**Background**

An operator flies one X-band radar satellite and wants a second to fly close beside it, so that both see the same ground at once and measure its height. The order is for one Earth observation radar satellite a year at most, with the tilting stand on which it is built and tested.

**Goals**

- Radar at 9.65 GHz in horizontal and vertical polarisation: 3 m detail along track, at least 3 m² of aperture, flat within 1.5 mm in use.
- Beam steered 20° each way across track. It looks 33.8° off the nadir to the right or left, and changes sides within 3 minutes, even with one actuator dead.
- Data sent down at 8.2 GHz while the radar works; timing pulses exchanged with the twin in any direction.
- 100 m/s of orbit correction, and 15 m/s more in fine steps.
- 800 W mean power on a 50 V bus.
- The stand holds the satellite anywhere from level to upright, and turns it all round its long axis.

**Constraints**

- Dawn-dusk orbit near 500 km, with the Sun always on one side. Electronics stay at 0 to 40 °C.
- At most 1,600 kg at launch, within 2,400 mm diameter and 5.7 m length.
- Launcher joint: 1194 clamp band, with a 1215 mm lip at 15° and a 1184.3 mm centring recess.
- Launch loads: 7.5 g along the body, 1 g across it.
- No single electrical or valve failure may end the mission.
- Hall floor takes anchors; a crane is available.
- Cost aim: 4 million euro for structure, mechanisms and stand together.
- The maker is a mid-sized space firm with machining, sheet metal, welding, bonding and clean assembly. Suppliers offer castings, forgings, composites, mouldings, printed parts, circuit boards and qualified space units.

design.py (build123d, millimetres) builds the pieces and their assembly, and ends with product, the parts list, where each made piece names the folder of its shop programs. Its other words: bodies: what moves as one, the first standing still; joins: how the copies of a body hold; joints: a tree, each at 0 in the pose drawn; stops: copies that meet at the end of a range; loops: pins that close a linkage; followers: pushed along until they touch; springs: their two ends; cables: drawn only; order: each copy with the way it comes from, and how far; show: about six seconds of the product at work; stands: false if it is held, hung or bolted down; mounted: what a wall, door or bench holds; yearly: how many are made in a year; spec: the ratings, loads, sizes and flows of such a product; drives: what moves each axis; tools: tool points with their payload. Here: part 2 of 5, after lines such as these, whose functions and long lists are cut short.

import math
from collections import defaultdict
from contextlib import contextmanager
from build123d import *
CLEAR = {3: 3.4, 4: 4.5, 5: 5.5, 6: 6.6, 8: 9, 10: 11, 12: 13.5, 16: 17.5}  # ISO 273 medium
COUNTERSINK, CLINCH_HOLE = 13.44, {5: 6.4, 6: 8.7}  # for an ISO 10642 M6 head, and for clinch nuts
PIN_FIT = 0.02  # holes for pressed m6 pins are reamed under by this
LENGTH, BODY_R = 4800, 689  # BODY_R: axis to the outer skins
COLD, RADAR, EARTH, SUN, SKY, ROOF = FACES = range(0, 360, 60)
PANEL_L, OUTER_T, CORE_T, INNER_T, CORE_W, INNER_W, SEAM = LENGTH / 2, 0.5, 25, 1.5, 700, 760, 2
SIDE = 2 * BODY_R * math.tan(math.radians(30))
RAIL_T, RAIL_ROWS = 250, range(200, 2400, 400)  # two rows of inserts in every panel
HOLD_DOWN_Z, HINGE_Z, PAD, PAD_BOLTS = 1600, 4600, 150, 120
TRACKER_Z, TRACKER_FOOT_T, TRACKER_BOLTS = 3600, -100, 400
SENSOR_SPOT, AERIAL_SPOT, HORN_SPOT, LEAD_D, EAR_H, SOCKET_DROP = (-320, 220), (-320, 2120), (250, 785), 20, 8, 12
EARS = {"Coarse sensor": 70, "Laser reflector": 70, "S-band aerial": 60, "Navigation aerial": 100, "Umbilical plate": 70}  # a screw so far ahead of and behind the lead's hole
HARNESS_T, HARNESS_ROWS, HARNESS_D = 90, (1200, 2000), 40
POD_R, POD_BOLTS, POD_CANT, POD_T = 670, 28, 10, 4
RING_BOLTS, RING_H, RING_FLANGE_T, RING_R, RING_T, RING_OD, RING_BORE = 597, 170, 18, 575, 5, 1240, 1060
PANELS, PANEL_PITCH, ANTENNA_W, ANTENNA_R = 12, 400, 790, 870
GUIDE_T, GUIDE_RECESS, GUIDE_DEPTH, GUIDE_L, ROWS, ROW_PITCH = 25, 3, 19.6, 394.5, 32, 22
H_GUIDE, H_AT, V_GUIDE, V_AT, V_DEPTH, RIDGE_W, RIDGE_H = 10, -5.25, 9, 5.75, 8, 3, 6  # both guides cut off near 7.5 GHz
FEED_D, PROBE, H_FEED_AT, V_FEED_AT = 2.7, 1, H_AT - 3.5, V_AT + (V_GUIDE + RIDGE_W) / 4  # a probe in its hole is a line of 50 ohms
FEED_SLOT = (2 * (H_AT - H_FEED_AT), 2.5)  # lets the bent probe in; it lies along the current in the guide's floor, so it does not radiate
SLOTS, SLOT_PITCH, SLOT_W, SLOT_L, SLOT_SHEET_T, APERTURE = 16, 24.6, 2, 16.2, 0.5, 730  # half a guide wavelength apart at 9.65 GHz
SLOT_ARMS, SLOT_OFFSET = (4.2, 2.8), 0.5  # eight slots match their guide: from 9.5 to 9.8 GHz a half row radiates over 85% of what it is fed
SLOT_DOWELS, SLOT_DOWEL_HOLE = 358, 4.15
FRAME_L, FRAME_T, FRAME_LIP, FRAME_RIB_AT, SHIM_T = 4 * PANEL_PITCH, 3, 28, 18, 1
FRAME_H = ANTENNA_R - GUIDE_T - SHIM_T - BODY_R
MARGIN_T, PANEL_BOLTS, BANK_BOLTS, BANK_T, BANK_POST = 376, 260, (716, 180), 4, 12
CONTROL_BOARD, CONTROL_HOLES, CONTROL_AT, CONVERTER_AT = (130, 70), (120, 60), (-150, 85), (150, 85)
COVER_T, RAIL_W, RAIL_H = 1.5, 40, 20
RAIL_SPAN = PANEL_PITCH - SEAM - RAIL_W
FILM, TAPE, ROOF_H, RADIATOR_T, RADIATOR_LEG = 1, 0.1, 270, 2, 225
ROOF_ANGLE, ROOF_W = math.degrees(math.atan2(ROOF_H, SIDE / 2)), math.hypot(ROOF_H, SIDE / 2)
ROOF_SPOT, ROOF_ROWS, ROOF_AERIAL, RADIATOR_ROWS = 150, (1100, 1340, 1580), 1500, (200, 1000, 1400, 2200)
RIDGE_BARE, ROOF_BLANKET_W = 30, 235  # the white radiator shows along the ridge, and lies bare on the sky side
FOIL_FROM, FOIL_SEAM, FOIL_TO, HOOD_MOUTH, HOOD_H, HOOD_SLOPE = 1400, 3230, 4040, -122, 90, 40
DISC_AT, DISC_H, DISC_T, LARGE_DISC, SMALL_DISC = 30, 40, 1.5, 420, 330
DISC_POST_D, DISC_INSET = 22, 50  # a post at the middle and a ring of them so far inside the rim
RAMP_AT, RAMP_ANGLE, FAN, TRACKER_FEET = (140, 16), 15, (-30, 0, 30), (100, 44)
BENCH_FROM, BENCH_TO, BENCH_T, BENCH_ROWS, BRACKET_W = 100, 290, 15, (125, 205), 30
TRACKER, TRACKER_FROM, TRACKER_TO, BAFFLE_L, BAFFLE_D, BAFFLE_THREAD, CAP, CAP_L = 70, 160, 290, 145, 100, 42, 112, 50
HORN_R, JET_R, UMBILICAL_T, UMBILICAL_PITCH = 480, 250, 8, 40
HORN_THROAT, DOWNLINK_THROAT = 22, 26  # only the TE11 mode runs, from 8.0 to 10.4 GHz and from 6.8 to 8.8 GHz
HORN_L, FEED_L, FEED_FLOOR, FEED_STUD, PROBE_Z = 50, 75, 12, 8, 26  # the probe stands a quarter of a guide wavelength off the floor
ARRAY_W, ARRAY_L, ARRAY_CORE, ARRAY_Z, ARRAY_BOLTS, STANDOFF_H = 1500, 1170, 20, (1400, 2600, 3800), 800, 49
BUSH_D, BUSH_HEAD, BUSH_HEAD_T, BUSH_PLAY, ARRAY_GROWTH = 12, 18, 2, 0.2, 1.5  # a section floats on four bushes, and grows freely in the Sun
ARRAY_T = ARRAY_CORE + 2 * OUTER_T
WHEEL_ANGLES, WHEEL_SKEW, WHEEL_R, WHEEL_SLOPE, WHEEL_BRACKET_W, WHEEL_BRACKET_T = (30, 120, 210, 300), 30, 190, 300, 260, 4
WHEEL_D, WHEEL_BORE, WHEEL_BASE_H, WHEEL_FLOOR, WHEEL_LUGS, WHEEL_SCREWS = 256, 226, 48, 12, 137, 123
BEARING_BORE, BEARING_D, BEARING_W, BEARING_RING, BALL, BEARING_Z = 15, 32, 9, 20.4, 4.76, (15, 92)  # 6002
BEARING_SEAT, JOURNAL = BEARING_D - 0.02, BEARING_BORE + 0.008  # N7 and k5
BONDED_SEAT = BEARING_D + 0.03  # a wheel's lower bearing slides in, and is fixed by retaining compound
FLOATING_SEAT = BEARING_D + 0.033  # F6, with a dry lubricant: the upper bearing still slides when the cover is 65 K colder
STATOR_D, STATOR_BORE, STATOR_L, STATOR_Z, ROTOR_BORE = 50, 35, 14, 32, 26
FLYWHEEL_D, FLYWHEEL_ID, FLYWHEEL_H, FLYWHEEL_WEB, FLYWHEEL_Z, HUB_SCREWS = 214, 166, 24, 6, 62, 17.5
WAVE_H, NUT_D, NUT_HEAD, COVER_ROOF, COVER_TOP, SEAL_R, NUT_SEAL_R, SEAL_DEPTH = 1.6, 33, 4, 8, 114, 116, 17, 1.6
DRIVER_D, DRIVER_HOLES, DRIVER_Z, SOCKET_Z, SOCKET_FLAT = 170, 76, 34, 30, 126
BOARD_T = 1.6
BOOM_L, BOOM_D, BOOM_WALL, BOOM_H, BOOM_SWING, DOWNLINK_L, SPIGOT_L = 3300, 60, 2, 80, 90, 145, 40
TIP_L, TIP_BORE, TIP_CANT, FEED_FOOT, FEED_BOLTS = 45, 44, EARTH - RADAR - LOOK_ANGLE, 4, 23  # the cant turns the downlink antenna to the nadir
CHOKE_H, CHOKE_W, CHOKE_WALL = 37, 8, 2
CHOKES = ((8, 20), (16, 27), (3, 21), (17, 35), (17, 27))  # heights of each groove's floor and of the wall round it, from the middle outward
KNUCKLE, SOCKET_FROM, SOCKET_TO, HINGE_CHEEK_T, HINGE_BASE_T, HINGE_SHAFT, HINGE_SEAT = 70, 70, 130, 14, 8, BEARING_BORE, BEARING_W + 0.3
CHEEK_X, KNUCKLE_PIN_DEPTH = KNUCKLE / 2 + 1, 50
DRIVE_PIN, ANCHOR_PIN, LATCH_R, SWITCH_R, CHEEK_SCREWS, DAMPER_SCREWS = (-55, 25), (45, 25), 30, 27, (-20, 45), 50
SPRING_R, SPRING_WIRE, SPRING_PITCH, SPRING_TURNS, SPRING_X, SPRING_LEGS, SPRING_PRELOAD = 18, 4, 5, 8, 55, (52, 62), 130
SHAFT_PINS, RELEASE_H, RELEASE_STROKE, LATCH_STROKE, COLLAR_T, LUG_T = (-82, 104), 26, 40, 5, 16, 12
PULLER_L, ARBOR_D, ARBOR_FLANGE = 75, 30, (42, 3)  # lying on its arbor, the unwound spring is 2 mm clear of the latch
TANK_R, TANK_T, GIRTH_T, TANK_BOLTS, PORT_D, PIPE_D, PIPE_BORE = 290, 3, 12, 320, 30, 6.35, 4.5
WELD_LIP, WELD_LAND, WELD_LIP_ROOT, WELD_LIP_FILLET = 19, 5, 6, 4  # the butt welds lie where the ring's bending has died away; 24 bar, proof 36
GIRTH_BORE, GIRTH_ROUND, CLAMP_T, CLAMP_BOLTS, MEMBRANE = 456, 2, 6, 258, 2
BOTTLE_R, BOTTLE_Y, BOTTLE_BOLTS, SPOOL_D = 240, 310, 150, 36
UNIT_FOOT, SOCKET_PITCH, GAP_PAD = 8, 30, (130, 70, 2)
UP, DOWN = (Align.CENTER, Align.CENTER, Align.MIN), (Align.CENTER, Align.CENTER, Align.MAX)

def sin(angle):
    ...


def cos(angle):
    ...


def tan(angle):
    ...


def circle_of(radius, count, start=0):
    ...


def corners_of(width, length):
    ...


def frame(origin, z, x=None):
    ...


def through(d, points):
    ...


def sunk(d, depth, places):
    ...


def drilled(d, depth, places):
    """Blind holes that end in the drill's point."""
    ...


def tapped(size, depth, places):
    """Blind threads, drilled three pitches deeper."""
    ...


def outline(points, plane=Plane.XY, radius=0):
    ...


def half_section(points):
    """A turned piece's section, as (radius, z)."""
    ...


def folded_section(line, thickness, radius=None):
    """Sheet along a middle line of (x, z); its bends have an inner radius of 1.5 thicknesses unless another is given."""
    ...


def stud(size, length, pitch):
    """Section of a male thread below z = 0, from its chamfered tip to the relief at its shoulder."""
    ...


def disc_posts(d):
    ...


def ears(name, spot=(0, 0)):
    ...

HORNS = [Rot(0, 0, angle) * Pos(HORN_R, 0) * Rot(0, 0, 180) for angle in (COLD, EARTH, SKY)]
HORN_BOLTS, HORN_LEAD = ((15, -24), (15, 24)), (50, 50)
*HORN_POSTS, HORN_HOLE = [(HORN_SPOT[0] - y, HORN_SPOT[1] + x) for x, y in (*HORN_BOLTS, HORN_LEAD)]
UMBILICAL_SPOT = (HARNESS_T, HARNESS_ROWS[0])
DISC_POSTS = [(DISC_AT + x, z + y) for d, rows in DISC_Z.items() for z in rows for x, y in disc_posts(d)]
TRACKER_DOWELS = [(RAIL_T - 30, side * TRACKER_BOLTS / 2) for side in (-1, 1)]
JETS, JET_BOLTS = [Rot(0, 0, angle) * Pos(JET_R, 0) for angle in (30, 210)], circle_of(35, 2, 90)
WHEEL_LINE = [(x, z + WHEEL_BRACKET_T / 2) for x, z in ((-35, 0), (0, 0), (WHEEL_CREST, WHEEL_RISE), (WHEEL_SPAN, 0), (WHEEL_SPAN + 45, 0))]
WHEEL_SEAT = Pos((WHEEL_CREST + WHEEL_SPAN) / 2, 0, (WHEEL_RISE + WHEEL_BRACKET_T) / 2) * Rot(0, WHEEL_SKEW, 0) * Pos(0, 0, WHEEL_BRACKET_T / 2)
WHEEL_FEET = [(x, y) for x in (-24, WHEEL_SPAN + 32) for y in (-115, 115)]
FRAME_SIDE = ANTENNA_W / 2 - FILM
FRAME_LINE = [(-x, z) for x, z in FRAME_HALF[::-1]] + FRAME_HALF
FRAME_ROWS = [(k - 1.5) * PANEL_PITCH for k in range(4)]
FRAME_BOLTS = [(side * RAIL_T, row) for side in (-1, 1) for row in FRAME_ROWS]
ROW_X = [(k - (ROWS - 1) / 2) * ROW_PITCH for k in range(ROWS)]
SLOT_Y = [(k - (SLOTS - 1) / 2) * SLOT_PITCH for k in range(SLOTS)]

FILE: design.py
ARM_OUT, ARM_IN = H_GUIDE / 2, H_GUIDE / 2 - SLOT_W
CROSS_SLOT = [(-ARM_OUT, -SLOT_ARMS[0]), (-ARM_IN, -SLOT_ARMS[0]), (-ARM_IN, -SLOT_W / 2), (ARM_IN, -SLOT_W / 2), (ARM_IN, -SLOT_ARMS[1]), (ARM_OUT, -SLOT_ARMS[1])]
LONG_SLOT = [(-SLOT_W / 2, -SLOT_L / 2), (SLOT_W / 2, -SLOT_L / 2)]
HANDS = [(y, (-1) ** int(abs(y) / SLOT_PITCH)) for y in SLOT_Y]  # alternating outward from the feed, so that all radiate in phase
# The crosswise slots can't run down the side walls: each is an H, whose arms tune it and cancel each other, and whose slight skew couples it
ROW_SLOTS = [(H_AT, y, [(hand * k * a, k * b) for k in (1, -1) for a, b in CROSS_SLOT][::hand]) for y, hand in HANDS]
ROW_SLOTS += [(V_AT + SLOT_OFFSET * hand, y, [(k * a, k * b) for k in (1, -1) for a, b in LONG_SLOT]) for y, hand in HANDS[::-1]]


def make_antenna_frame():
    with BuildPart() as trough:
        extrude(folded_section(FRAME_LINE, FRAME_T), (FRAME_L - SEAM) / 2, both=True)
        with BuildSketch():
            with GridLocations(1, PANEL_PITCH, 1, 3):
                RectangleRounded(420, 280, 40)
        extrude(amount=FRAME_T, mode=Mode.SUBTRACT)
        through(CLEAR[6], FRAME_BOLTS)
        sunk(CLINCH_HOLE[5], FRAME_T, [(x, y + row, FRAME_H) for row in FRAME_ROWS for x, y in corners_of(2 * MARGIN_T, PANEL_BOLTS)])
    return trough.part


def make_frame_rib():
    """Ties the frame's walls to its floor beside each pair of bolts; the harness passes through its window."""
    side, height = FRAME_SIDE - FRAME_T - 0.3, FRAME_H - 30
    half = [(side - 10, 0), (side, 10), (side, height)]
    with BuildPart() as rib:
        with BuildSketch():
            add(outline(half + [(-x, y) for x, y in half[::-1]]))
            with Locations((0, 55)):
                RectangleRounded(400, 82, 15, mode=Mode.SUBTRACT)
        extrude(amount=FRAME_T)
    return rib.part


def make_panel_shim():  # peeled until the twelve panels lie in one plane
    return ring(CLEAR[5], 16, SHIM_T)


def make_waveguide_plate():
    """Each row has a plain guide for horizontal and a ridged one for vertical polarisation, both fed at the middle."""
    top = GUIDE_T - GUIDE_RECESS
    with BuildPart() as plate:  # a panel's 64 guides are cut from one plate
        Box(ANTENNA_W, PANEL_PITCH - SEAM, GUIDE_T, align=UP)
        with Locations((0, 0, top)):
            Box(APERTURE + 2, PANEL_PITCH, GUIDE_RECESS, align=UP, mode=Mode.SUBTRACT)
        bolts = corners_of(2 * MARGIN_T, PANEL_BOLTS)
        through(CLEAR[5], bolts)
        sunk(10, 10, [(x, y, GUIDE_T) for x, y in bolts])
        tapped(6, 10, [(x, y, GUIDE_T) for x, y in corners_of(2 * MARGIN_T, RAIL_SPAN)])
        tapped(4, 9, [Pos(x, y) * Rot(180, 0, 0) for x, y in corners_of(*BANK_BOLTS)])
        groove, beside = (V_GUIDE - RIDGE_W) / 2, (V_GUIDE + RIDGE_W) / 4
        for offsets, width, depth in (((H_AT,), H_GUIDE, GUIDE_DEPTH), ((V_AT - beside, V_AT + beside), groove, V_DEPTH), ((V_AT,), groove, V_DEPTH - RIDGE_H)):
            with BuildSketch(Plane.XY.offset(top)):
                with Locations(*[(x + offset, 0) for x in ROW_X for offset in offsets]):
                    SlotOverall(GUIDE_L, width, rotation=90)
            extrude(amount=-depth, mode=Mode.SUBTRACT)
        with BuildSketch():
            with Locations(*[(x + H_AT, 0) for x in ROW_X]):
                SlotCenterToCenter(*FEED_SLOT)
        extrude(amount=top, mode=Mode.SUBTRACT)
        through(FEED_D, [(x + V_FEED_AT, 0) for x in ROW_X])
        through(4 - PIN_FIT, circle_of(SLOT_DOWELS, 2))
    return plate.part


def make_slot_sheet():
    rim = Wire.make_rect(APERTURE, PANEL_PITCH - SEAM)
    slots = [Wire.make_polygon([(row + x + a, y + b) for a, b in corners]) for row in ROW_X for x, y, corners in ROW_SLOTS]
    dowels = [Pos(*at) * Wire.make_circle(SLOT_DOWEL_HOLE / 2) for at in circle_of(SLOT_DOWELS, 2)]
    with BuildPart() as sheet:
        extrude(Face(rim, slots + dowels), SLOT_SHEET_T, dir=(0, 0, 1), clean=False)
    return sheet.part


CONTROL_POSTS = [(CONTROL_AT[0] + x, CONTROL_AT[1] + y, BANK_POST) for x, y in corners_of(*CONTROL_HOLES)]


def make_module_bank():
    with BuildPart() as bank:
        Box(728, 260, BANK_T, align=UP)
        with GridLocations(ROW_PITCH, 1, ROWS, 1):
            Box(20, 70, 18, align=UP)
        with Locations((0, -58)):  # signal divider
            Box(690, 30, 14, align=UP)
        with Locations(*CONTROL_POSTS):
            Cylinder(3, BANK_POST, align=DOWN)
        sunk(3, 8, CONTROL_POSTS)
        top = GUIDE_T - GUIDE_RECESS
        with GridLocations(ROW_PITCH, 1, ROWS, 1):  # a straight probe for the ridged guide; the other turns across the plain guide, along its field
            with Locations((V_FEED_AT, 0)):
                Box(PROBE, PROBE, top - V_DEPTH + RIDGE_H, align=DOWN)
            with Locations((H_FEED_AT, 0)):
                Box(PROBE, PROBE, top - GUIDE_DEPTH / 2, align=DOWN)
            with Locations((H_AT, 0, GUIDE_DEPTH / 2 - top)):
                Box(FEED_SLOT[0] + PROBE, PROBE, PROBE)
        through(CLEAR[4], corners_of(*BANK_BOLTS))
    return bank.part


def make_panel_converter():
    with BuildPart() as converter:
        Box(200, 76, 40, align=UP)
        chamfer(converter.edges().group_by(Axis.Z)[-1], 2)
    return converter.part


def bare_board(size, holes):
    with BuildPart() as board:
        Box(*size, BOARD_T, align=UP)
        through(3.2, corners_of(*holes))
    return board.part


def make_panel_board():
    return bare_board(CONTROL_BOARD, CONTROL_HOLES)


def make_ground_cover():
    with BuildPart() as cover:
        with BuildSketch():
            RectangleRounded(ANTENNA_W, PANEL_PITCH - SEAM, 2)
        extrude(amount=COVER_T)
        through(CLEAR[6], corners_of(2 * MARGIN_T, RAIL_SPAN))
    return cover.part


def make_cover_rail():
    with BuildPart() as rail:
        Box(ANTENNA_W, RAIL_W, RAIL_H)
        through(CLEAR[6], circle_of(MARGIN_T, 2))
    return rail.part


def make_thumb_screw():
    with BuildPart() as screw:
        revolve(half_section([(0, -30), (3, -30), (3, 0), (6, 0), (6, 10), (12, 10), (12, 15), (0, 15)]))
    return screw.part


# ---------------------------------------------------------------- blankets and radiators

SLOPES = {side: Pos(side * SIDE / 4, 0, ROOF_H / 2) * Rot(0, side * ROOF_ANGLE, 0) for side in (-1, 1)}  # 1 looks away from the Sun
RIDGE = ROOF_H - RADIATOR_T / 2 / cos(ROOF_ANGLE)
RADIATOR_HALF = [(RADIATOR_LEG, RIDGE - RADIATOR_LEG * tan(ROOF_ANGLE)), (RADIATOR_LEG, RADIATOR_T / 2), (RAIL_T + 20, RADIATOR_T / 2)]
RADIATOR_LINE = [(-x, z) for x, z in RADIATOR_HALF[::-1]] + [(0, RIDGE)] + RADIATOR_HALF
RADIATOR_BOLTS = [(side * RAIL_T, row) for side in (-1, 1) for row in RADIATOR_ROWS]
ROOF_UNITS = [("S-band aerial", ROOF_AERIAL), *(("Navigation aerial", PANEL_L + row) for row in ROOF_ROWS)]
FOIL_EDGE = [(HOOD_MOUTH, 3995), (0, 3995), (0, 4105), (-100, 4105), (-SIDE / 2, 4405)]
FRONT_FOIL, SKIRT_W = [(-SIDE / 2, FOIL_SEAM), (HOOD_MOUTH, FOIL_SEAM), *FOIL_EDGE], FRAME_H - FILM

# Slack blankets: x from, x to, y from, y to, and their folds as two ends, a width and a height
FOLD_SECTIONS = ((1, 0), (0.68, 0.3), (0.42, 0.7), (0.1, 1))  # shares of a fold's size and height
SLACK = {
    "rear wall": (-SIDE / 2, SIDE / 2, 0, FOIL_FROM, [
        (255, 870, 305, 1160, 90, 30), (-390, 990, -150, 1000, 70, 14), (-390, 740, -170, 800, 60, 10), (-130, 40, -60, 640, 90, 12),
        (60, 60, 130, 560, 70, 12), (330, 40, 350, 560, 60, 14), (-390, 1200, -220, 1290, 60, 10), (-330, 480, -200, 640, 50, 8)]),
    "middle wall": (0, SIDE / 2, FOIL_FROM, FOIL_SEAM, [
        (20, 1480, 250, 1440, 50, 12), (30, 1660, 290, 1560, 70, 14), (200, 1720, 340, 2050, 60, 12), (170, 2130, 370, 2260, 60, 12),
        (290, 2320, 350, 2760, 60, 14), (170, 2660, 290, 2900, 50, 10), (330, 2850, 365, 3210, 50, 12), (60, 3190, 290, 3060, 60, 14),
        (345, 1430, 365, 1900, 46, 10)]),
    "wall foil": (-SIDE / 2, 0, FOIL_FROM, FOIL_SEAM, [
        (-390, 3205, -130, 3060, 56, 16), (-392, 2960, -200, 3000, 80, 14), (-392, 2780, -160, 2820, 90, 14), (-392, 2570, -100, 2670, 90, 18),
        (-392, 2390, -210, 2460, 80, 12), (-392, 2180, -170, 2290, 90, 16), (-392, 1970, -150, 2080, 90, 12), (-390, 1700, -110, 1760, 110, 14),
        (-385, 1480, -30, 1570, 100, 12)]),
    "rear slope": (RIDGE_BARE - ROOF_W / 2, ROOF_W / 2, 0, FOIL_FROM, [
        (-80, 720, 200, 730, 60, 10), (0, 960, 232, 1000, 70, 14), (-200, 260, 150, 420, 110, 8), (-200, 1130, 180, 1240, 90, 8)]),
    "slope foil": (RIDGE_BARE - ROOF_W / 2, ROOF_W / 2, 0, (FOIL_TO - FOIL_FROM) / 2, [
        (-200, 170, 232, 300, 100, 18), (-200, 380, 232, 420, 70, 10), (-170, 690, 232, 520, 80, 18), (-200, 800, 200, 830, 110, 12),
        (-200, 1040, 232, 1080, 80, 20), (-150, 1170, 232, 1240, 70, 14), (-120, 40, 232, 120, 60, 10)]),
    "skirt": (-SKIRT_W / 2, SKIRT_W / 2, 0, PANEL_L, [
        (-40, 80, -5, 520, 50, 8), (40, 540, -20, 1060, 50, 8), (-40, 1120, 30, 1420, 36, 7), (-45, 1560, 45, 1680, 40, 8), (-40, 1720, -30, 2360, 40, 8),
        (25, 1800, 40, 2340, 36, 7)]),
}
FRONT_FOIL_FOLDS = [(-390, 4075, -15, 4060, 60, 12), (-390, 3950, -140, 3985, 60, 8), (-385, 4215, -200, 4160, 50, 8), (-390, 3330, -170, 3275, 60, 12)]
HOOD_FOLDS = [(-270, 4490, -110, 4600, 44, 8), (-110, 4300, 20, 4560, 50, 9), (130, 4240, 160, 4570, 56, 9), (-220, 4675, 220, 4655, 50, 10)]
HOOD_PLEATS = [(-310, y, 260, y, 26, 4) for y in (-24, -54, -84)]  # up the front hood's forward slope
TRACKER_FOLDS = [(-95, 90, 95, 90, 36, 8), (-85, -130, 80, -40, 44, 7), (-70, 150, 85, 185, 34, 6)]


def fold(xa, ya, xb, yb, width, height):
    place = Pos((xa + xb) / 2, (ya + yb) / 2) * Rot(0, 0, math.degrees(math.atan2(yb - ya, xb - xa)))
    half = math.hypot(xb - xa, yb - ya) / 2
    with BuildPart() as ridge:
        for size, rise in FOLD_SECTIONS:
            with BuildSketch(Plane(place).offset(rise * height)):
                Ellipse(size * half, size * width / 2)
        loft()
    return ridge.part


def add_folds(place, folds):
    for sizes in folds:
        add(place * fold(*sizes))


def folds_form(name, top, margin=-FILM / 2):
    """The form over which a slack blanket gets its folds."""
    x0, x1, y0, y1, folds = SLACK[name]
    with BuildPart() as form:
        with Locations(((x0 + x1) / 2, (y0 + y1) / 2, top)):
            Box(x1 - x0 + 2 * margin, y1 - y0 + 2 * margin, 20, align=DOWN)
        add_folds(Pos(0, 0, top), folds)
    return form.part


def slack_blanket(name, holes=()):
    with BuildPart() as blanket:
        add(folds_form(name, FILM))
        add(folds_form(name, 0, 10), mode=Mode.SUBTRACT)
        if holes:
            through(24, holes)
    return blanket.part


SENSOR_HOLES, AERIAL_HOLES = ([spot, *ears(name, spot)] for name, spot in (("Coarse sensor", SENSOR_SPOT), ("S-band aerial", AERIAL_SPOT)))
HORN_HOLES = [*HORN_POSTS, HORN_HOLE]


def make_rear_wall_blanket():
    return slack_blanket("rear wall", DISC_POSTS + SENSOR_HOLES + HORN_HOLES)


def make_middle_wall_blanket():
    return slack_blanket("middle wall", DISC_POSTS)


def make_wall_foil():
    return slack_blanket("wall foil", DISC_POSTS)


def make_rear_slope_blanket():
    return slack_blanket("rear slope")


def make_slope_foil():
    return slack_blanket("slope foil")


def front_foil_form(top):
    with BuildPart() as form:
        extrude(outline(FRONT_FOIL, Plane.XY.offset(top)), -20)
        add_folds(Pos(0, 0, top), FRONT_FOIL_FOLDS)
    return form.part


def make_front_wall_foil():
    with BuildPart() as foil:
        add(front_foil_form(FILM))
        add(front_foil_form(0), mode=Mode.SUBTRACT)
    return foil.part


def make_front_wall_blanket():
    notch = [(HOOD_MOUTH, TRACKER_Z - 225), (RAIL_T + 25, TRACKER_Z - 225), (RAIL_T + 25, TRACKER_Z + 225), (HOOD_MOUTH, TRACKER_Z + 225)]
    with BuildPart() as blanket:
        extrude(outline([(SIDE / 2, FOIL_SEAM), (HOOD_MOUTH, FOIL_SEAM), *notch, *FOIL_EDGE, (-SIDE / 2, LENGTH), (SIDE / 2, LENGTH)]), FILM)
    return blanket.part


def flat_blanket(width, length, holes=(), windows=(), pads=()):
    with BuildPart() as blanket:
        Box(width, length, FILM, align=(Align.CENTER, Align.MIN, Align.MIN))
        if holes:
            through(24, holes)
        if windows:
            through(HARNESS_D, windows)
        for along in pads:
            with Locations((0, along % PANEL_L)):
                Box(PAD + 4, PAD + 4, 4 * FILM, mode=Mode.SUBTRACT)
    return blanket.part


def make_front_slope_blanket():
    return flat_blanket(ROOF_W, LENGTH - FOIL_TO)


def make_roof_blanket():
    return flat_blanket(ROOF_BLANKET_W, PANEL_L)


def make_sky_blanket():
    return flat_blanket(SIDE, PANEL_L, SENSOR_HOLES + HORN_HOLES)


def make_sun_blanket():
    standoffs = {(x, (z + y) % PANEL_L) for z in ARRAY_Z for x, y in corners_of(2 * RAIL_T, ARRAY_BOLTS)}
    return flat_blanket(SIDE, PANEL_L, SENSOR_HOLES, [*sorted(standoffs), *((HARNESS_T, row) for row in HARNESS_ROWS)])


def make_rear_earth_blanket():
    windows = [*((HARNESS_T, row) for row in HARNESS_ROWS), *ears("Umbilical plate", UMBILICAL_SPOT)]
    return flat_blanket(SIDE, PANEL_L, SENSOR_HOLES + AERIAL_HOLES + HORN_HOLES, windows, [HOLD_DOWN_Z])


def make_front_earth_blanket():
    return flat_blanket(SIDE, PANEL_L, SENSOR_HOLES, [(HARNESS_T, HARNESS_ROWS[1]), (RAIL_T, HINGE_Z - PANEL_L)], [HINGE_Z])


def make_antenna_skirt():
    return slack_blanket("skirt")


def make_antenna_end_blanket():
    return flat_blanket(2 * FRAME_SIDE, FRAME_H)


END_HALF = [(Rot(0, 0, ROOF) * Pos(x, y)).position for x, y in ((-BODY_R, 0), (BODY_R + ROOF_H, 0), (BODY_R, SIDE / 2), (0, SIDE), (-BODY_R, SIDE / 2))]


def make_front_blanket():
    with BuildPart() as blanket:
        extrude(outline(END_HALF), FILM)
        through(50, circle_of(RING_BOLTS, 6, 30))
        through(110, JETS)
        through(170, [(0, 0)])
        with Locations(*[horn * Pos(33, 0) for horn in HORNS]):
            Box(150, 136, 4 * FILM, mode=Mode.SUBTRACT)
    return blanket.part


def make_rear_blanket():
    with BuildPart() as blanket:
        extrude(outline(END_HALF), FILM)
        through(RING_OD + 4, [(0, 0)])
        with PolarLocations(POD_R - 25, 6, 30):
            Box(150, 250, 4 * FILM, mode=Mode.SUBTRACT)
    return blanket.part


def tracker_hood_form(grow):
    """Runs on past the mouth, where the hood is trimmed open."""
    with BuildPart() as form:
        for z, edge, length, radius in ((0, 372, 710, 110), (120, 250, 570, 90), (185, 50, 460, 70)):
            with BuildSketch(Plane.XY.offset(z + grow)):
                with Locations((edge + grow / 2, 10)):
                    RectangleRounded(edge + 300 + grow - z / 4, length + grow, radius + grow / 2, align=(Align.MAX, Align.CENTER))
        loft(ruled=True)
        slope = max((face for face in form.faces() if 0.2 < face.normal_at().X < 0.4), key=lambda face: face.area)
        add_folds(frame(slope.center(), slope.normal_at(), Vector(0, 1, 0).cross(slope.normal_at())) * Pos(0, 0, -TAPE), TRACKER_FOLDS)
    return form.part


def make_tracker_hood():
    with BuildPart() as hood:
        with Locations((HOOD_MOUTH, 10)):
            Box(390 - HOOD_MOUTH, 746, FILM, align=(Align.MIN, Align.CENTER, Align.MIN))
        add(tracker_hood_form(FILM))
        add(tracker_hood_form(0), mode=Mode.SUBTRACT)
        split(bisect_by=Plane.YZ.offset(HOOD_MOUTH), keep=Keep.TOP)
    return hood.part


FRONT_HOOD = [(340, 4130), (340, 4795), (-392, 4795), (-392, 4430), (-92, 4130)]


def front_hood_form(grow, skirt=0):
    with BuildPart() as form:
        with BuildSketch(Plane.XY.offset(-skirt)):
            add(outline(FRONT_HOOD))
            if grow or skirt:
                offset(amount=grow / cos(HOOD_SLOPE) + skirt * tan(HOOD_SLOPE), kind=Kind.INTERSECTION)
        extrude(amount=HOOD_H + grow + skirt, taper=HOOD_SLOPE)
        fillet(form.edges().filter_by_position(Axis.Z, 1, 100), 25 + grow)
        add_folds(Pos(0, 0, HOOD_H + grow), HOOD_FOLDS)
        add_folds(Pos(0, FRONT_HOOD[1][1]) * Rot(HOOD_SLOPE - 90, 0, 0) * Pos(0, 0, grow - TAPE), HOOD_PLEATS)
    return form.part


def make_front_hood():
    with BuildPart() as hood:
        add(front_hood_form(FILM))
        add(front_hood_form(0), mode=Mode.SUBTRACT)
    return hood.part


def make_radiator():
    with BuildPart() as radiator:
        extrude(Pos(0, PANEL_L / 2) * folded_section(RADIATOR_LINE, RADIATOR_T), (PANEL_L - SEAM) / 2, both=True)
        through(7.5, RADIATOR_BOLTS)
        spots = [(name, (ROOF_SPOT, along % PANEL_L)) for name, along in ROOF_UNITS]
        sunk(CLINCH_HOLE[6], RADIATOR_T, [SLOPES[-1] * Pos(*at) for at in sorted({at for unit in spots for at in ears(*unit)})])
        sunk(16, RADIATOR_T, [SLOPES[-1] * Pos(*spot) for _, spot in spots])
    return radiator.part


def disc_line(d):
    return [(CLEAR[6] / 2, -DISC_T / 2), (d / 2 - 12, -DISC_T / 2), (d / 2, DISC_H - 4)]


def radiator_disc(d):
    with BuildPart() as disc:
        revolve(folded_section(disc_line(d), DISC_T, 10))
        through(CLEAR[6], disc_posts(d)[1:])
    return disc.part


def make_large_disc():
    return radiator_disc(LARGE_DISC)


def make_small_disc():
    return radiator_disc(SMALL_DISC)


def make_disc_post():
    """A spacer, bonded to what it carries; one steel screw clamps both to the panel's insert."""
    with BuildPart() as post:
        Cylinder(DISC_POST_D / 2, DISC_H, align=UP)
        chamfer(post.edges().filter_by(GeomType.CIRCLE), 0.5)
        through(CLEAR[6], [(0, 0)])
    return post.part


# ---------------------------------------------------------------- solar array

def array_layer(thickness):
    """The slots point to the middle, which therefore stays in its place."""
    with BuildPart() as layer:
        with BuildSketch():
            Rectangle(ARRAY_W, ARRAY_L)
            for x, y in corners_of(2 * RAIL_T, ARRAY_BOLTS):
                with Locations((x, y)):
                    SlotCenterToCenter(2 * ARRAY_GROWTH, BUSH_D + BUSH_PLAY, math.degrees(math.atan2(y, x)), mode=Mode.SUBTRACT)
        extrude(amount=thickness)
    return layer.part


def make_array_skin():
    return array_layer(OUTER_T)


def make_array_core():
    return array_layer(ARRAY_CORE)


def make_solar_cells():
    with BuildPart() as cells:
        Box(ARRAY_W - 16, ARRAY_L - 16, 0.4, align=UP)
        with GridLocations(123, 82, 12, 14):
            Box(119, 78, 1, align=UP)
        through(22, corners_of(2 * RAIL_T, ARRAY_BOLTS))
    return cells.part


def make_array_standoff():
    with BuildPart() as standoff:
        Cylinder(17, STANDOFF_H, align=UP)
        chamfer(standoff.edges().filter_by(GeomType.CIRCLE), 1)
        through(CLEAR[6], [(0, 0)])
    return standoff.part


def make_array_bush():
    """The screw clamps it to a standoff; its flange stays clear of the section."""
    r, neck = BUSH_D / 2, ARRAY_T + BUSH_PLAY
    with BuildPart() as bush:
        revolve(half_section([(0, 0), (r - 0.5, 0), (r, 0.5), (r, neck), (BUSH_HEAD / 2, neck), (BUSH_HEAD / 2, neck + BUSH_HEAD_T), (0, neck + BUSH_HEAD_T)]))
        through(CLEAR[6], [(0, 0)])
    return bush.part


# ---------------------------------------------------------------- sensors and aerials

RAMP = frame((RAMP_AT[0], 0, RAMP_AT[1]), (sin(RAMP_ANGLE), 0, cos(RAMP_ANGLE)), (-cos(RAMP_ANGLE), 0, sin(RAMP_ANGLE)))
BRACKET_T = 3
BENCH_SCREWS = [(x, side * TRACKER_BOLTS / 2) for x in BENCH_ROWS for side in (-1, 1)]
BENCH_DOWELS = [(sum(BENCH_ROWS) / 2, side * TRACKER_BOLTS / 2) for side in (-1, 1)]
TRACKER_SCREWS, TRACKER_PINS = ([((TRACKER_FROM + TRACKER_TO) / 2 + x, y) for x, y in points] for points in (corners_of(*TRACKER_FEET), circle_of(TRACKER_FEET[0] / 2, 2)))
RAMP_BOLTS = [(x, side * TRACKER_BOLTS / 2) for x in (TRACKER_FOOT_T, RAIL_T) for side in (-1, 1)]
BORESIGHT = frame((TRACKER_TO, 0, TRACKER / 2), (1, 0, 0), (0, 0, 1))
HORN_LINE = [(0, BRACKET_T / 2), (40, BRACKET_T / 2), (85, 45 + BRACKET_T / 2)]
HORN_SEAT = Pos(70, 0, 30 + BRACKET_T / 2) * Rot(0, -45, 0) * Pos(0, 0, BRACKET_T / 2)
HORN_SCREWS = circle_of(9, 2, 90)
CAP_SCREW = Rot(0, 0, 45) * frame((BAFFLE_D / 2 + 16, 0, -25), (1, 0, 0))


def make_tracker_bracket():
    """One of two wedges under the trackers' plate."""
    seat = RAMP * Pos(0, 0, -BENCH_T)
    low, high = ((seat * Pos(x, 0)).position for x in (BENCH_FROM, BENCH_ROWS[1] + 15))
    back, front = TRACKER_FOOT_T - 14, RAIL_T + 14
    with BuildPart() as bracket:
        extrude(outline([(back, 0), (front, 0), (front, UNIT_FOOT), (low.X, UNIT_FOOT), (low.X, low.Z), (high.X, high.Z), (high.X, UNIT_FOOT), (back, UNIT_FOOT)],
                        Plane.XZ), BRACKET_W / 2, both=True)
        fillet(bracket.edges().filter_by(Axis.Y).group_by(Axis.Z)[1].sort_by(Axis.X)[1:3], 6.5)
        through(CLEAR[6], [(TRACKER_FOOT_T, 0), (RAIL_T, 0)])
        through(6 - PIN_FIT, [(TRACKER_DOWELS[0][0], 0)])
        tapped(6, 12, [seat * Pos(x, 0) for x in BENCH_ROWS])
        sunk(6 - PIN_FIT, 14, [seat * Pos(BENCH_DOWELS[0][0], 0)])
    return bracket.part


def make_tracker_plate():
    """Each head stands on it with four screws and two dowels."""
    with BuildPart() as plate:
        with BuildSketch():
            with Locations(((BENCH_FROM + BENCH_TO) / 2, 0)):
                RectangleRounded(BENCH_TO - BENCH_FROM, TRACKER_BOLTS + BRACKET_W, 10)
        extrude(amount=-BENCH_T)
        through(CLEAR[6], BENCH_SCREWS)
        through(6, BENCH_DOWELS)
        for d, points in ((CLEAR[5], TRACKER_SCREWS), (4 - PIN_FIT, TRACKER_PINS)):
            through(d, [Rot(0, 0, turn) * Pos(*p) for turn in FAN for p in points])
    return plate.part


def make_star_tracker():
    with BuildPart() as head:
        with Locations((TRACKER_FROM, 0)):
            Box(TRACKER_TO - TRACKER_FROM, TRACKER, TRACKER, align=(Align.MIN, Align.CENTER, Align.MIN))
        chamfer(head.edges().filter_by(Axis.X), 6)
        sunk(BAFFLE_THREAD, 12, [BORESIGHT])
        sunk(5, 12, [(x, y, 12) for x, y in TRACKER_SCREWS])
        sunk(4, 6, [(*TRACKER_PINS[0], 6)])
        with BuildSketch():  # the second dowel stands in a slot
            with Locations(TRACKER_PINS[1]):
                SlotOverall(5, 4)
        extrude(amount=6, mode=Mode.SUBTRACT)
    return head.part


def make_tracker_baffle():
    r, straight = BAFFLE_D / 2, BAFFLE_L - CAP_L
    with BuildPart() as baffle:
        revolve(half_section([(17, -10), *stud(BAFFLE_THREAD, 10, 1), (25, 0), (25, 15), (r, straight), (r, BAFFLE_L - 1), (r - 0.5, BAFFLE_L),
                              (r - 3, BAFFLE_L), (r - 3, straight), (17, 0)]))
    return baffle.part


def make_tracker_cap():
    with BuildPart() as cap:
        with Locations((0, 0, 4)):
            Box(CAP, CAP, CAP_L, align=DOWN)
        fillet(cap.edges().filter_by(Axis.Z), 14)
        sunk(BAFFLE_D + 0.6, CAP_L, [(0, 0)])
        sunk(6, 25, [CAP_SCREW * Pos(0, 0, 8)])
    return cap.part


def make_horn_bracket():
    with BuildPart() as bracket:
        extrude(folded_section(HORN_LINE, BRACKET_T), 34, both=True)
        through(CLEAR[6], HORN_BOLTS)
        sunk(CLEAR[4], BRACKET_T, [HORN_SEAT * Pos(*p) for p in HORN_SCREWS])
    return bracket.part


def make_sync_horn():
    r = HORN_THROAT / 2
    with BuildPart() as horn:
        revolve(half_section([(r, -FEED_STUD), *stud(HORN_THROAT + 4, FEED_STUD, 1), (r + 5, 0), (r + 5, 12), (25, HORN_L - 6), (25, HORN_L),
                              (23, HORN_L), (23, HORN_L - 6), (r, 5)]))
    return horn.part


def horn_feed(throat):
    """A shorted round guide: a side probe launches the wave, and a slanted vane makes it circular."""
    r = throat / 2
    with BuildPart() as feed:
        revolve(half_section([(0, 0), (r + 5, 0), (r + 5, FEED_L), (r + 2, FEED_L), (r + 2, FEED_L - FEED_STUD - 0.5), (r, FEED_L - FEED_STUD - 0.5),
                              (r, FEED_FLOOR), (0, FEED_FLOOR)]))
        with Locations(frame((0, r + 2, PROBE_Z), (0, 1, 0))):
            Cylinder(4, 10, align=UP)
            Cylinder(0.6, 9, align=DOWN)
        with Locations((0, 0, PROBE_Z + 8)):
            Box(throat + 2, 2, 30, rotation=(0, 0, 45), align=UP)
    return feed.part


def make_sync_feed():
    with BuildPart() as feed:
        add(horn_feed(HORN_THROAT))
        sunk(4, 8, [(x, y, 8) for x, y in HORN_SCREWS])
    return feed.part

def make_downlink_feed():
    with BuildPart() as feed:
        add(horn_feed(DOWNLINK_THROAT))
        Cylinder(FEED_BOLTS + 5, FEED_FOOT, align=UP)
        through(CLEAR[4], FEED_SCREWS)
    return feed.part


def unit_foot(name, socket=True):
    """A bar on two pads. The lead is drawn out of its hole and plugged in before the unit is set down."""
    with BuildPart() as foot:
        with BuildSketch(Plane.XY.offset(3)):
            SlotCenterToCenter(2 * EARS[name], 24, rotation=90)
        extrude(amount=EAR_H - 3)
        with Locations(*ears(name)):
            Cylinder(11, 3, align=UP)
        with Locations((0, 0, 3)):
            Cylinder(20, 11, align=UP)
            if socket:
                Cylinder(5, 3 + SOCKET_DROP, align=DOWN)
        through(CLEAR[6], ears(name))
    return foot.part


def make_coarse_sensor():
    with BuildPart() as sensor:
        add(unit_foot("Coarse sensor"))
        with Locations((0, 0, 14)):
            Box(90, 120, 55, align=UP)
        chamfer(sensor.edges().group_by(Axis.Z)[-1], 12)
        sunk(26, 2, [(0, y, 69) for y in (-22, 22)])
    return sensor.part


def make_s_band_aerial():
    with BuildPart() as aerial:
        add(unit_foot("S-band aerial"))
        revolve(half_section([(0, 14), (48, 14), (48, 20), (22, 26), (22, 45), (34, 58), (34, 96), (20, 110), (0, 110)]))
    return aerial.part


def make_navigation_aerial():
    with BuildPart() as aerial:
        add(unit_foot("Navigation aerial"))
        revolve(half_section([(0, 14), (80, 14), (80, 50), (55, 78), (0, 84)]))
    return aerial.part


def make_laser_reflector():
    with BuildPart() as reflector:
        add(unit_foot("Laser reflector", socket=False))
        with BuildSketch(Plane.XY.offset(14)):
            Rectangle(110, 110)
        extrude(amount=40, taper=45)
        sunk(36, 3, [Rot(0, 0, turn) * frame((33, 0, 36), (1, 0, 1)) for turn in range(0, 360, 90)])
    return reflector.part


UMBILICAL_PORTS = {"Battery plug": -UMBILICAL_PITCH, "Socket": 0, "Arming plug": UMBILICAL_PITCH}


def make_umbilical_plate():
    with BuildPart() as plate:
        with BuildSketch():
            SlotCenterToCenter(2 * EARS["Umbilical plate"], 36, rotation=90)
        extrude(amount=UMBILICAL_T)
        through(CLEAR[6], ears("Umbilical plate"))
        through(16, [(0, y) for y in UMBILICAL_PORTS.values()])
    return plate.part


# ---------------------------------------------------------------- reaction wheel

WHEEL_SOCKET = frame((0, SOCKET_FLAT, SOCKET_Z), (0, 1, 0))
NUT_Z = BEARING_Z[1] + BEARING_W + WAVE_H


def make_wheel_base():
    top = WHEEL_BASE_H
    with BuildPart() as base:
        with BuildSketch() as foot:
            Circle(WHEEL_D / 2)
            with PolarLocations(WHEEL_LUGS - 10, 4, 45):
                SlotCenterToCenter(20, 24)
            fillet([v for v in foot.vertices() if abs(Vector(v).length - WHEEL_D / 2) < 0.1 and abs(v.Y) > 1], 10)
        extrude(amount=UNIT_FOOT)
        Cylinder(WHEEL_D / 2, top, align=UP)
        split(bisect_by=Plane.XZ.offset(-SOCKET_FLAT), keep=Keep.TOP)
        with BuildSketch(Plane.XY.offset(WHEEL_FLOOR)):
            Circle(WHEEL_BORE / 2)
            Circle(STATOR_D / 2 + 6, mode=Mode.SUBTRACT)
        extrude(amount=top, mode=Mode.SUBTRACT)
        with PolarLocations(DRIVER_HOLES, 4, 45):
            Cylinder(6, DRIVER_Z, align=UP)
        with BuildSketch() as pockets:  # between six ribs
            Circle(WHEEL_BORE / 2)
            Circle(35, mode=Mode.SUBTRACT)
            with PolarLocations(0, 3, angular_range=180):
                Rectangle(WHEEL_D, 8, mode=Mode.SUBTRACT)
            fillet(pockets.vertices(), 10)
        extrude(amount=WHEEL_FLOOR - 4, mode=Mode.SUBTRACT)
        for d, floor in ((STATOR_D + 0.05, STATOR_Z), (47.6, BEARING_Z[0] + BEARING_W), (BONDED_SEAT, BEARING_Z[0]), (28, BEARING_Z[0] - 4)):
            sunk(d, top - floor, [(0, 0, top)])
        revolve(half_section([(SEAL_R - 1.5, top), (SEAL_R - 1.5, top - SEAL_DEPTH), (SEAL_R + 1.5, top - SEAL_DEPTH), (SEAL_R + 1.5, top)]), mode=Mode.SUBTRACT)
        through(CLEAR[6], circle_of(WHEEL_LUGS, 4, 45))
        tapped(4, 8, [(x, y, top) for x, y in circle_of(WHEEL_SCREWS, 6)])
        tapped(3, 7.5, [(x, y, DRIVER_Z) for x, y in circle_of(DRIVER_HOLES, 4, 45)])
        sunk(16, 16, [WHEEL_SOCKET])
    return base.part


def make_wheel_cover():
    seat, spigot, inside, roof = WHEEL_BASE_H, WHEEL_BORE / 2 - 0.03, FLYWHEEL_D / 2 + 3, BEARING_Z[1] - 2
    with BuildPart() as cover:
        revolve(half_section([(inside, seat - 4), (spigot - 0.5, seat - 4), (spigot, seat - 3), (spigot, seat), (WHEEL_D / 2, seat), (WHEEL_D / 2, seat + 6),
                              (inside + 3, seat + 6), (inside + 3, roof + COVER_ROOF - 3), (inside, roof + COVER_ROOF), (24, roof + COVER_ROOF),
                              (24, COVER_TOP - 1), (23, COVER_TOP), (NUT_SEAL_R + 1.4, COVER_TOP), (NUT_SEAL_R + 1.4, COVER_TOP - SEAL_DEPTH),
                              (NUT_D / 2, COVER_TOP - SEAL_DEPTH), (NUT_D / 2, NUT_Z + 2), (FLOATING_SEAT / 2, NUT_Z + 2), (FLOATING_SEAT / 2, roof + 0.5),
                              (FLOATING_SEAT / 2 + 0.5, roof), (inside, roof)]))
        through(CLEAR[4], circle_of(WHEEL_SCREWS, 6))
    return cover.part


def make_preload_nut():
    """Its head is tightened on the cover, over a seal."""
    length = COVER_TOP - NUT_Z
    screw, top = [(r, z + length) for r, z in stud(NUT_D, length - 3, 1)], length + NUT_HEAD
    with BuildPart() as nut:
        revolve(half_section([(0, 3), (12.5, 3), (12.5, 0), (screw[0][0], 0), *screw, (23, length), (23, top - 0.5), (22.5, top), (0, top)]))
        drilled(4, 4, [Pos(x, y, top) for x, y in circle_of(10, 2)])  # for a pin spanner
    return nut.part


def make_wheel_shaft():
    low, high = BEARING_Z
    journal, seat, top = JOURNAL / 2, ROTOR_BORE / 2 - 0.015, high + BEARING_W
    with BuildPart() as shaft:
        revolve(half_section([(0, low), (7, low), (journal, low + 1), (journal, low + BEARING_W), (9.5, low + BEARING_W), (9.5, 27), (12.5, 27), (seat, 28),
                              (seat, STATOR_Z + STATOR_L + 2), (15, STATOR_Z + STATOR_L + 2), (15, FLYWHEEL_Z - 6), (22, FLYWHEEL_Z - 6), (22, FLYWHEEL_Z),
                              (9.985, FLYWHEEL_Z), (9.985, FLYWHEEL_Z + 8), (9.5, FLYWHEEL_Z + 9), (9.5, high), (journal, high), (journal, top - 1), (7, top), (0, top)]))
        sunk(4, 6, [(x, y, FLYWHEEL_Z) for x, y in circle_of(HUB_SCREWS, 3)])
    return shaft.part


def make_flywheel():
    r, inner = FLYWHEEL_D / 2, FLYWHEEL_ID / 2
    with BuildPart() as wheel:
        revolve(half_section([(10, 0.6), (10.6, 0), (r - 1, 0), (r, 1), (r, FLYWHEEL_H - 1), (r - 1, FLYWHEEL_H), (inner, FLYWHEEL_H), (inner, FLYWHEEL_WEB), (10, FLYWHEEL_WEB)]))
        with BuildSketch() as windows:  # between six spokes
            Circle(inner - 3)
            Circle(30, mode=Mode.SUBTRACT)
            with PolarLocations(0, 3, angular_range=180):
                Rectangle(FLYWHEEL_D, 12, mode=Mode.SUBTRACT)
            fillet(windows.vertices(), 8)
        extrude(amount=FLYWHEEL_WEB, mode=Mode.SUBTRACT)
        through(CLEAR[4], circle_of(HUB_SCREWS, 3))
        tapped(4, 6, [(x, y, FLYWHEEL_H) for x, y in circle_of((r + inner) / 2, 24)])  # for balancing screws
    return wheel.part


def ring(inner, outer, height):
    with BuildPart() as part:
        Cylinder(outer / 2, height, align=UP)
        through(inner, [(0, 0)])
    return part.part


def make_bearing_inner_ring():
    with BuildPart() as inner:
        add(ring(BEARING_BORE, BEARING_RING, BEARING_W))
        with Locations((0, 0, BEARING_W / 2)):
            Torus((BEARING_BORE + BEARING_D) / 4, BALL / 2)
    return inner.part


def make_bearing_outer_ring():
    with BuildPart() as outer:  # with its shields
        add(ring(BEARING_RING + 0.2, BEARING_D, BEARING_W))
        with Locations((0, 0, BEARING_W / 2)):
            Torus((BEARING_BORE + BEARING_D) / 4, BALL / 2 + 0.04, mode=Mode.SUBTRACT)
    return outer.part


def make_wheel_stator():
    bore, r = STATOR_BORE / 2, STATOR_D / 2
    with BuildPart() as stator:
        revolve(half_section([(bore, 0), (bore + 1.3, 0), (bore + 1.3, -4), (r - 2.8, -4), (r - 1.6, -2.8), (r - 1.6, 0), (r, 0), (r, STATOR_L),
                              (r - 1.6, STATOR_L), (r - 1.6, STATOR_L + 6.5), (bore + 1.3, STATOR_L + 6.5), (bore + 1.3, STATOR_L), (bore, STATOR_L)]))
    return stator.part


def make_wheel_rotor():
    return ring(ROTOR_BORE, STATOR_BORE - 1.2, STATOR_L + 4)


def make_wave_washer():
    rise = (WAVE_H - 0.4) / 2
    rims = [Edge.make_spline([(r * cos(a), r * sin(a), rise + rise * cos(3 * a)) for a in range(0, 360, 10)], periodic=True) for r in (13.2, 15.8)]
    with BuildPart() as washer:
        extrude(Face.make_surface_from_curves(*rims), amount=0.4, dir=(0, 0, 1))
    return washer.part


def make_seal(radius):
    with BuildPart() as seal:
        Torus(radius, 1)
    return seal.part


def make_wheel_board():
    with BuildPart() as board:
        extrude(outline(circle_of(DRIVER_D / 2 / cos(22.5), 8, 22.5)), BOARD_T)
        through(STATOR_D + 16, [(0, 0)])
        through(3.2, circle_of(DRIVER_HOLES, 4, 45))
    return board.part


def make_socket():
    with BuildPart() as socket:
        revolve(half_section([(0, -10), (8, -10), (8, 0), (9, 0), (9, 16), (7, 16), (7, 10), (0, 10)]))
        extrude(outline(circle_of(12, 6)), 4)
    return socket.part


def make_arming_plug():
    with BuildPart() as plug:
        revolve(half_section([(0, -10), (8, -10), (8, 0), (13, 0), (13, 30), (10, 40), (0, 40)]))
    return plug.part


def make_wheel_bracket():
    with BuildPart() as bracket:
        extrude(folded_section(WHEEL_LINE, WHEEL_BRACKET_T), WHEEL_BRACKET_W / 2, both=True)
        through(7.5, WHEEL_FEET)
        sunk(CLINCH_HOLE[6], WHEEL_BRACKET_T, [WHEEL_SEAT * Pos(*p) for p in circle_of(WHEEL_LUGS, 4, 45)])
        sunk(170, WHEEL_BRACKET_T, [WHEEL_SEAT])
    return bracket.part


# ---------------------------------------------------------------- boom

CHEEK_FOOT = HINGE_BASE_T - BOOM_H
CHEEK_BOLTS = [Pos(side * (CHEEK_X + HINGE_CHEEK_T / 2), y) * Rot(180, 0, 0) for side in (-1, 1) for y in CHEEK_SCREWS]
LUG_Y = COLLAR_T / 2 + 9  # the boom may be 125 K warmer or colder than the body
PULLER = frame((0, LUG_Y + LUG_T, RELEASE_H), (0, 1, 0))
TUBE_L = BOOM_L - SOCKET_FROM - DOWNLINK_L
TUBE_HOLES = [frame((BOOM_D / 2, 0, z), (1, 0, 0)) for z in (130, TUBE_L - 2 * SPIGOT_L)]  # the aerial's cable goes in at one and out at the other
TIP_FACE, FEED_SCREWS = Pos(0, 0, TIP_L) * Rot(0, -TIP_CANT, 0), circle_of(FEED_BOLTS, 4, 45)
CHOKE_R = [DOWNLINK_THROAT / 2 + CHOKE_WALL + k * (CHOKE_W + CHOKE_WALL) for k in range(len(CHOKES) + 1)]  # the outside of each wall


def make_hinge_base():
    with BuildPart() as base:
        with BuildSketch():
            RectangleRounded(PAD, PAD, 10)
        extrude(amount=HINGE_BASE_T)
        through(CLEAR[6], corners_of(PAD_BOLTS, PAD_BOLTS))
        with Locations(*CHEEK_BOLTS):
            CounterSinkHole(CLEAR[6] / 2, COUNTERSINK / 2, counter_sink_angle=90)
    return base.part


def hinge_cheek(radius):
    """The end switch or the latch is screwed in at that radius."""
    stop = DRIVE_PIN[1] + 5  # the drive pin meets this horn when the boom is out
    with BuildPart() as cheek:
        extrude(outline([(-35, CHEEK_FOOT), (60, CHEEK_FOOT), (60, 70), (stop, 70), (stop, 25), (-35, 25)]), HINGE_CHEEK_T)
        fillet(cheek.edges().filter_by(Axis.Z).filter_by_position(Axis.Y, 0, 100), 10)
        through(BEARING_D - 5, [(0, 0)])
        sunk(BEARING_SEAT, HINGE_SEAT, [(0, 0, HINGE_CHEEK_T)])
        through(10 - PIN_FIT, [ANCHOR_PIN])
        through(8, [(0, -radius)])
        through(4, circle_of(DAMPER_SCREWS / 2, 2))
        tapped(6, 14, [frame((x, CHEEK_FOOT, HINGE_CHEEK_T / 2), (0, -1, 0)) for x in CHEEK_SCREWS])
    return cheek.part


def make_damper_cheek():
    return hinge_cheek(SWITCH_R)


def make_spring_cheek():
    with BuildPart() as cheek:
        add(hinge_cheek(LATCH_R))
        mirror(about=Plane.XY.offset(HINGE_CHEEK_T / 2), mode=Mode.REPLACE)
    return cheek.part


def make_boom_knuckle():
    with BuildPart() as knuckle:
        with BuildSketch():
            Circle(KNUCKLE / 2)
            Rectangle(SOCKET_TO, KNUCKLE, align=(Align.MAX, Align.CENTER))
        extrude(amount=KNUCKLE / 2, both=True)
        through(HINGE_SHAFT, [(0, 0)])
        through(10 - PIN_FIT, [DRIVE_PIN])
        sunk(5.5, LATCH_STROKE + 2, [(LATCH_R, 0, KNUCKLE / 2)])
        sunk(12, 6, [frame((SWITCH_R, 0, -KNUCKLE / 2), (0, 0, -1))])  # the end switch sees this when the boom is out
        sunk(BOOM_D + 0.2, SOCKET_TO - SOCKET_FROM, [frame((-SOCKET_TO, 0, 0), (-1, 0, 0))])
        drilled(6 - PIN_FIT, KNUCKLE_PIN_DEPTH, [frame((0, KNUCKLE / 2, 0), (0, 1, 0))])
    return knuckle.part


def make_hinge_shaft():
    with BuildPart() as shaft:
        with Locations((0, 0, SHAFT_PINS[0] - 8)):
            Cylinder((HINGE_SHAFT - 0.02) / 2, SHAFT_PINS[1] - SHAFT_PINS[0] + 16, align=UP)
        chamfer(shaft.edges().filter_by(GeomType.CIRCLE), 1)
        through(6, [frame((0, 0, 0), (0, 1, 0))])
        through(4 - PIN_FIT, [frame((0, 0, z), (0, 1, 0)) for z in SHAFT_PINS])
    return shaft.part


def make_hinge_shim():
    return ring(HINGE_SHAFT, 20, 1)


def make_cable_post():
    with BuildPart() as post:
        revolve(half_section([(0, -9), (3, -9), (3, 0), (10, 0), (10, 14), (6, 14), (6, BOOM_H + 8), (0, BOOM_H + 8)]))
        through(5.2, [frame((0, 0, BOOM_H), (1, 0, 0))])
    return post.part


SPRING_RISE = SPRING_PITCH * SPRING_TURNS
ARBOR_SHOULDER = SPRING_X + SPRING_RISE + SPRING_WIRE / 2 + 1


def make_spring_arbor():
    """Its flange keeps the spring's leg on the drive pin."""
    start = CHEEK_X + HINGE_CHEEK_T + 1
    with BuildPart() as arbor:
        with Locations((0, 0, start)):
            Cylinder(ARBOR_D / 2, SHAFT_PINS[1] + 7 - start, align=UP)
        chamfer(arbor.edges().filter_by(GeomType.CIRCLE), 1)
        with Locations((0, 0, ARBOR_SHOULDER)):
            Cylinder(ARBOR_FLANGE[0] / 2, ARBOR_FLANGE[1], align=UP)
        through(HINGE_SHAFT + 0.5, [(0, 0, start)])
        through(4, [frame((0, 0, SHAFT_PINS[1]), (0, 1, 0))])
    return arbor.part


SPRING_TIPS = ((SPRING_LEGS[0], SPRING_R, 0), (-SPRING_LEGS[1], SPRING_R, SPRING_RISE))


def make_boom_spring():
    r = SPRING_WIRE / 2
    with BuildPart() as spring:
        revolve(outline([(SPRING_R - r, -r), (SPRING_R + r, -r), (SPRING_R + r, SPRING_RISE + r), (SPRING_R - r, SPRING_RISE + r)], Plane.XZ))
        for x, y, z in SPRING_TIPS:
            with Locations((x / 2, y, z)):
                Cylinder(r - 0.01, abs(x), rotation=(0, 90, 0))
    return spring.part


def make_damper():
    with BuildPart() as damper:
        with BuildSketch():
            SlotCenterToCenter(DAMPER_SCREWS, 12)
        extrude(amount=4)
        Cylinder(18, 25, align=UP)
        through(24.1, [(0, 0)])
        through(CLEAR[4], circle_of(DAMPER_SCREWS / 2, 2))
    return damper.part


def make_damper_rotor():
    with BuildPart() as rotor:
        revolve(half_section([(HINGE_SHAFT / 2, 1), (12, 1), (12, 38), (HINGE_SHAFT / 2, 38)]))
        through(4, [frame((0, 0, -SHAFT_PINS[0] - CHEEK_X - HINGE_CHEEK_T), (0, 1, 0))])
    return rotor.part


def make_latch():
    with BuildPart() as latch:
        revolve(half_section([(2.53, -HINGE_CHEEK_T), (4, -HINGE_CHEEK_T), (4, 0), (5.5, 0), (5.5, 18), (2.53, 18)]))
    return latch.part


def make_latch_pin():
    tip, head = -HINGE_CHEEK_T - 1, 18 + LATCH_STROKE
    with BuildPart() as pin:
        revolve(half_section([(0, tip), (2, tip), (2.5, tip + 0.5), (2.5, head), (5.5, head), (5.5, head + 8), (0, head + 8)]))
    return pin.part


def make_end_switch():
    with BuildPart() as switch:
        revolve(half_section([(0, -HINGE_CHEEK_T), (4, -HINGE_CHEEK_T), (4, 0), (6, 0), (6, 4), (4, 4), (4, 20), (0, 20)]))
    return switch.part


def make_boom_tube():
    with BuildPart() as tube:
        add(ring(BOOM_D - 2 * BOOM_WALL, BOOM_D, TUBE_L))
        sunk(12, 10, TUBE_HOLES)
    return tube.part


def make_boom_tip():
    """Plugs the tube, and carries the feed on its canted face."""
    spigot, r = BOOM_D / 2 - BOOM_WALL - 0.1, BOOM_D / 2
    with BuildPart() as tip:
        revolve(half_section([(0, 0), (TIP_BORE / 2, 0), (TIP_BORE / 2, -SPIGOT_L), (spigot - 1, -SPIGOT_L), (spigot, 2 - SPIGOT_L), (spigot, 0), (r, 0),
                              (r, 2 * TIP_L), (0, 2 * TIP_L)]))
        split(bisect_by=Plane(TIP_FACE), keep=Keep.BOTTOM)
        tapped(4, 10, [TIP_FACE * Pos(*p) for p in FEED_SCREWS])
    return tip.part


def make_boom_collar():
    drop = BOOM_H - RELEASE_H
    with BuildPart() as collar:
        extrude(outline([(-14, -drop - 12), (14, -drop - 12), (38, -20), (38, 38), (-38, 38), (-38, -20)], radius=12), COLLAR_T / 2, both=True)
        through(BOOM_D + 0.2, [(0, 0)])
        through(8.2, [(0, -drop)])
    return collar.part


def make_downlink_antenna():
    """An open guide in five choke rings, which spread its beam over the whole Earth: 6 dBi at the nadir, 4.5 at 51 degrees, 2 at the horizon."""
    r, rim, step = DOWNLINK_THROAT / 2, CHOKE_R[-1], CHOKES[-1][0] - 3
    with BuildPart() as antenna:
        revolve(half_section([(r, -FEED_STUD), *stud(DOWNLINK_THROAT + 4, FEED_STUD, 1), (CHOKE_R[3] + 1, 0), (CHOKE_R[3] + 1, step), (rim, step),
                              (rim, CHOKE_H), (r, CHOKE_H)]))
        for inner, (floor, top) in zip(CHOKE_R, CHOKES):
            wall, outer = inner + CHOKE_W, inner + CHOKE_W + CHOKE_WALL
            revolve(half_section([(inner, floor), (wall, floor), (wall, top), (outer, top), (outer, CHOKE_H), (inner, CHOKE_H)]), mode=Mode.SUBTRACT)
    return antenna.part


def make_hold_down():
    with BuildPart() as bracket:
        with BuildSketch():
            RectangleRounded(PAD - 8, PAD - 8, 10)
        extrude(amount=HINGE_BASE_T)
        with GridLocations(1, 2 * LUG_Y + LUG_T, 1, 2):
            Box(40, LUG_T, RELEASE_H + 16, align=UP)
        through(CLEAR[6], corners_of(PAD_BOLTS, PAD_BOLTS))
        sunk(16, LUG_T, [PULLER])
        sunk(8.2, LUG_T, [frame((0, -LUG_Y - LUG_T, RELEASE_H), (0, -1, 0))])
    return bracket.part


def make_pin_puller():
    with BuildPart() as puller:
        revolve(half_section([(4.03, -LUG_T), (8, -LUG_T), (8, 0), (15, 0), (15, PULLER_L), (0, PULLER_L), (0, 10 + RELEASE_STROKE), (4.03, 10 + RELEASE_STROKE)]))
    return puller.part


def make_release_pin():
    with BuildPart() as pin:
        with Locations((0, 0, 10)):
            Cylinder(4, 9 + LUG_T + RELEASE_STROKE, align=DOWN)
    return pin.part


# ---------------------------------------------------------------- propulsion and equipment

POD_LINE = [(-20, POD_T / 2), (25, POD_T / 2), (25, 75), (115, 75 - 90 * tan(POD_CANT))]
POD_SEAT = Pos(75, 0, 75 - 50 * tan(POD_CANT)) * Rot(0, POD_CANT, 0) * Pos(0, 0, POD_T / 2)
POD_SCREWS, POD_PAIR = circle_of(23, 2), circle_of(16, 2, 90)
PORT_Z = math.sqrt(TANK_R ** 2 - PORT_D ** 2 / 4)
PORT_H, BOTTLE_H = 32, 2 * BOTTLE_R + 90
CLAMP_SCREWS, HEATER_ZONE = circle_of(CLAMP_BOLTS, 24), (35, 45)


def make_tank_dome():
    with BuildPart() as dome:
        Sphere(TANK_R)
        Sphere(TANK_R - TANK_T, mode=Mode.SUBTRACT)
        split(bisect_by=Plane.XY, keep=Keep.BOTTOM)
        through(PORT_D, [(0, 0)])
    return dome.part


def weld_lip():
    """The section of a lip that stands on z = 0: it tapers from its root to the dome's thickness."""
    middle = TANK_R - TANK_T / 2
    half = [(12, -1), (12, 0), (WELD_LIP_ROOT / 2, 0), (TANK_T / 2, WELD_LIP - WELD_LAND), (TANK_T / 2, WELD_LIP)]
    with BuildSketch() as lip:
        add(outline([(middle + x, z) for x, z in half] + [(middle - x, z) for x, z in half[::-1]]))
        fillet(lip.vertices().group_by(Axis.Y)[1].sort_by(Axis.X)[1:3], WELD_LIP_FILLET)
    return lip.sketch.face()
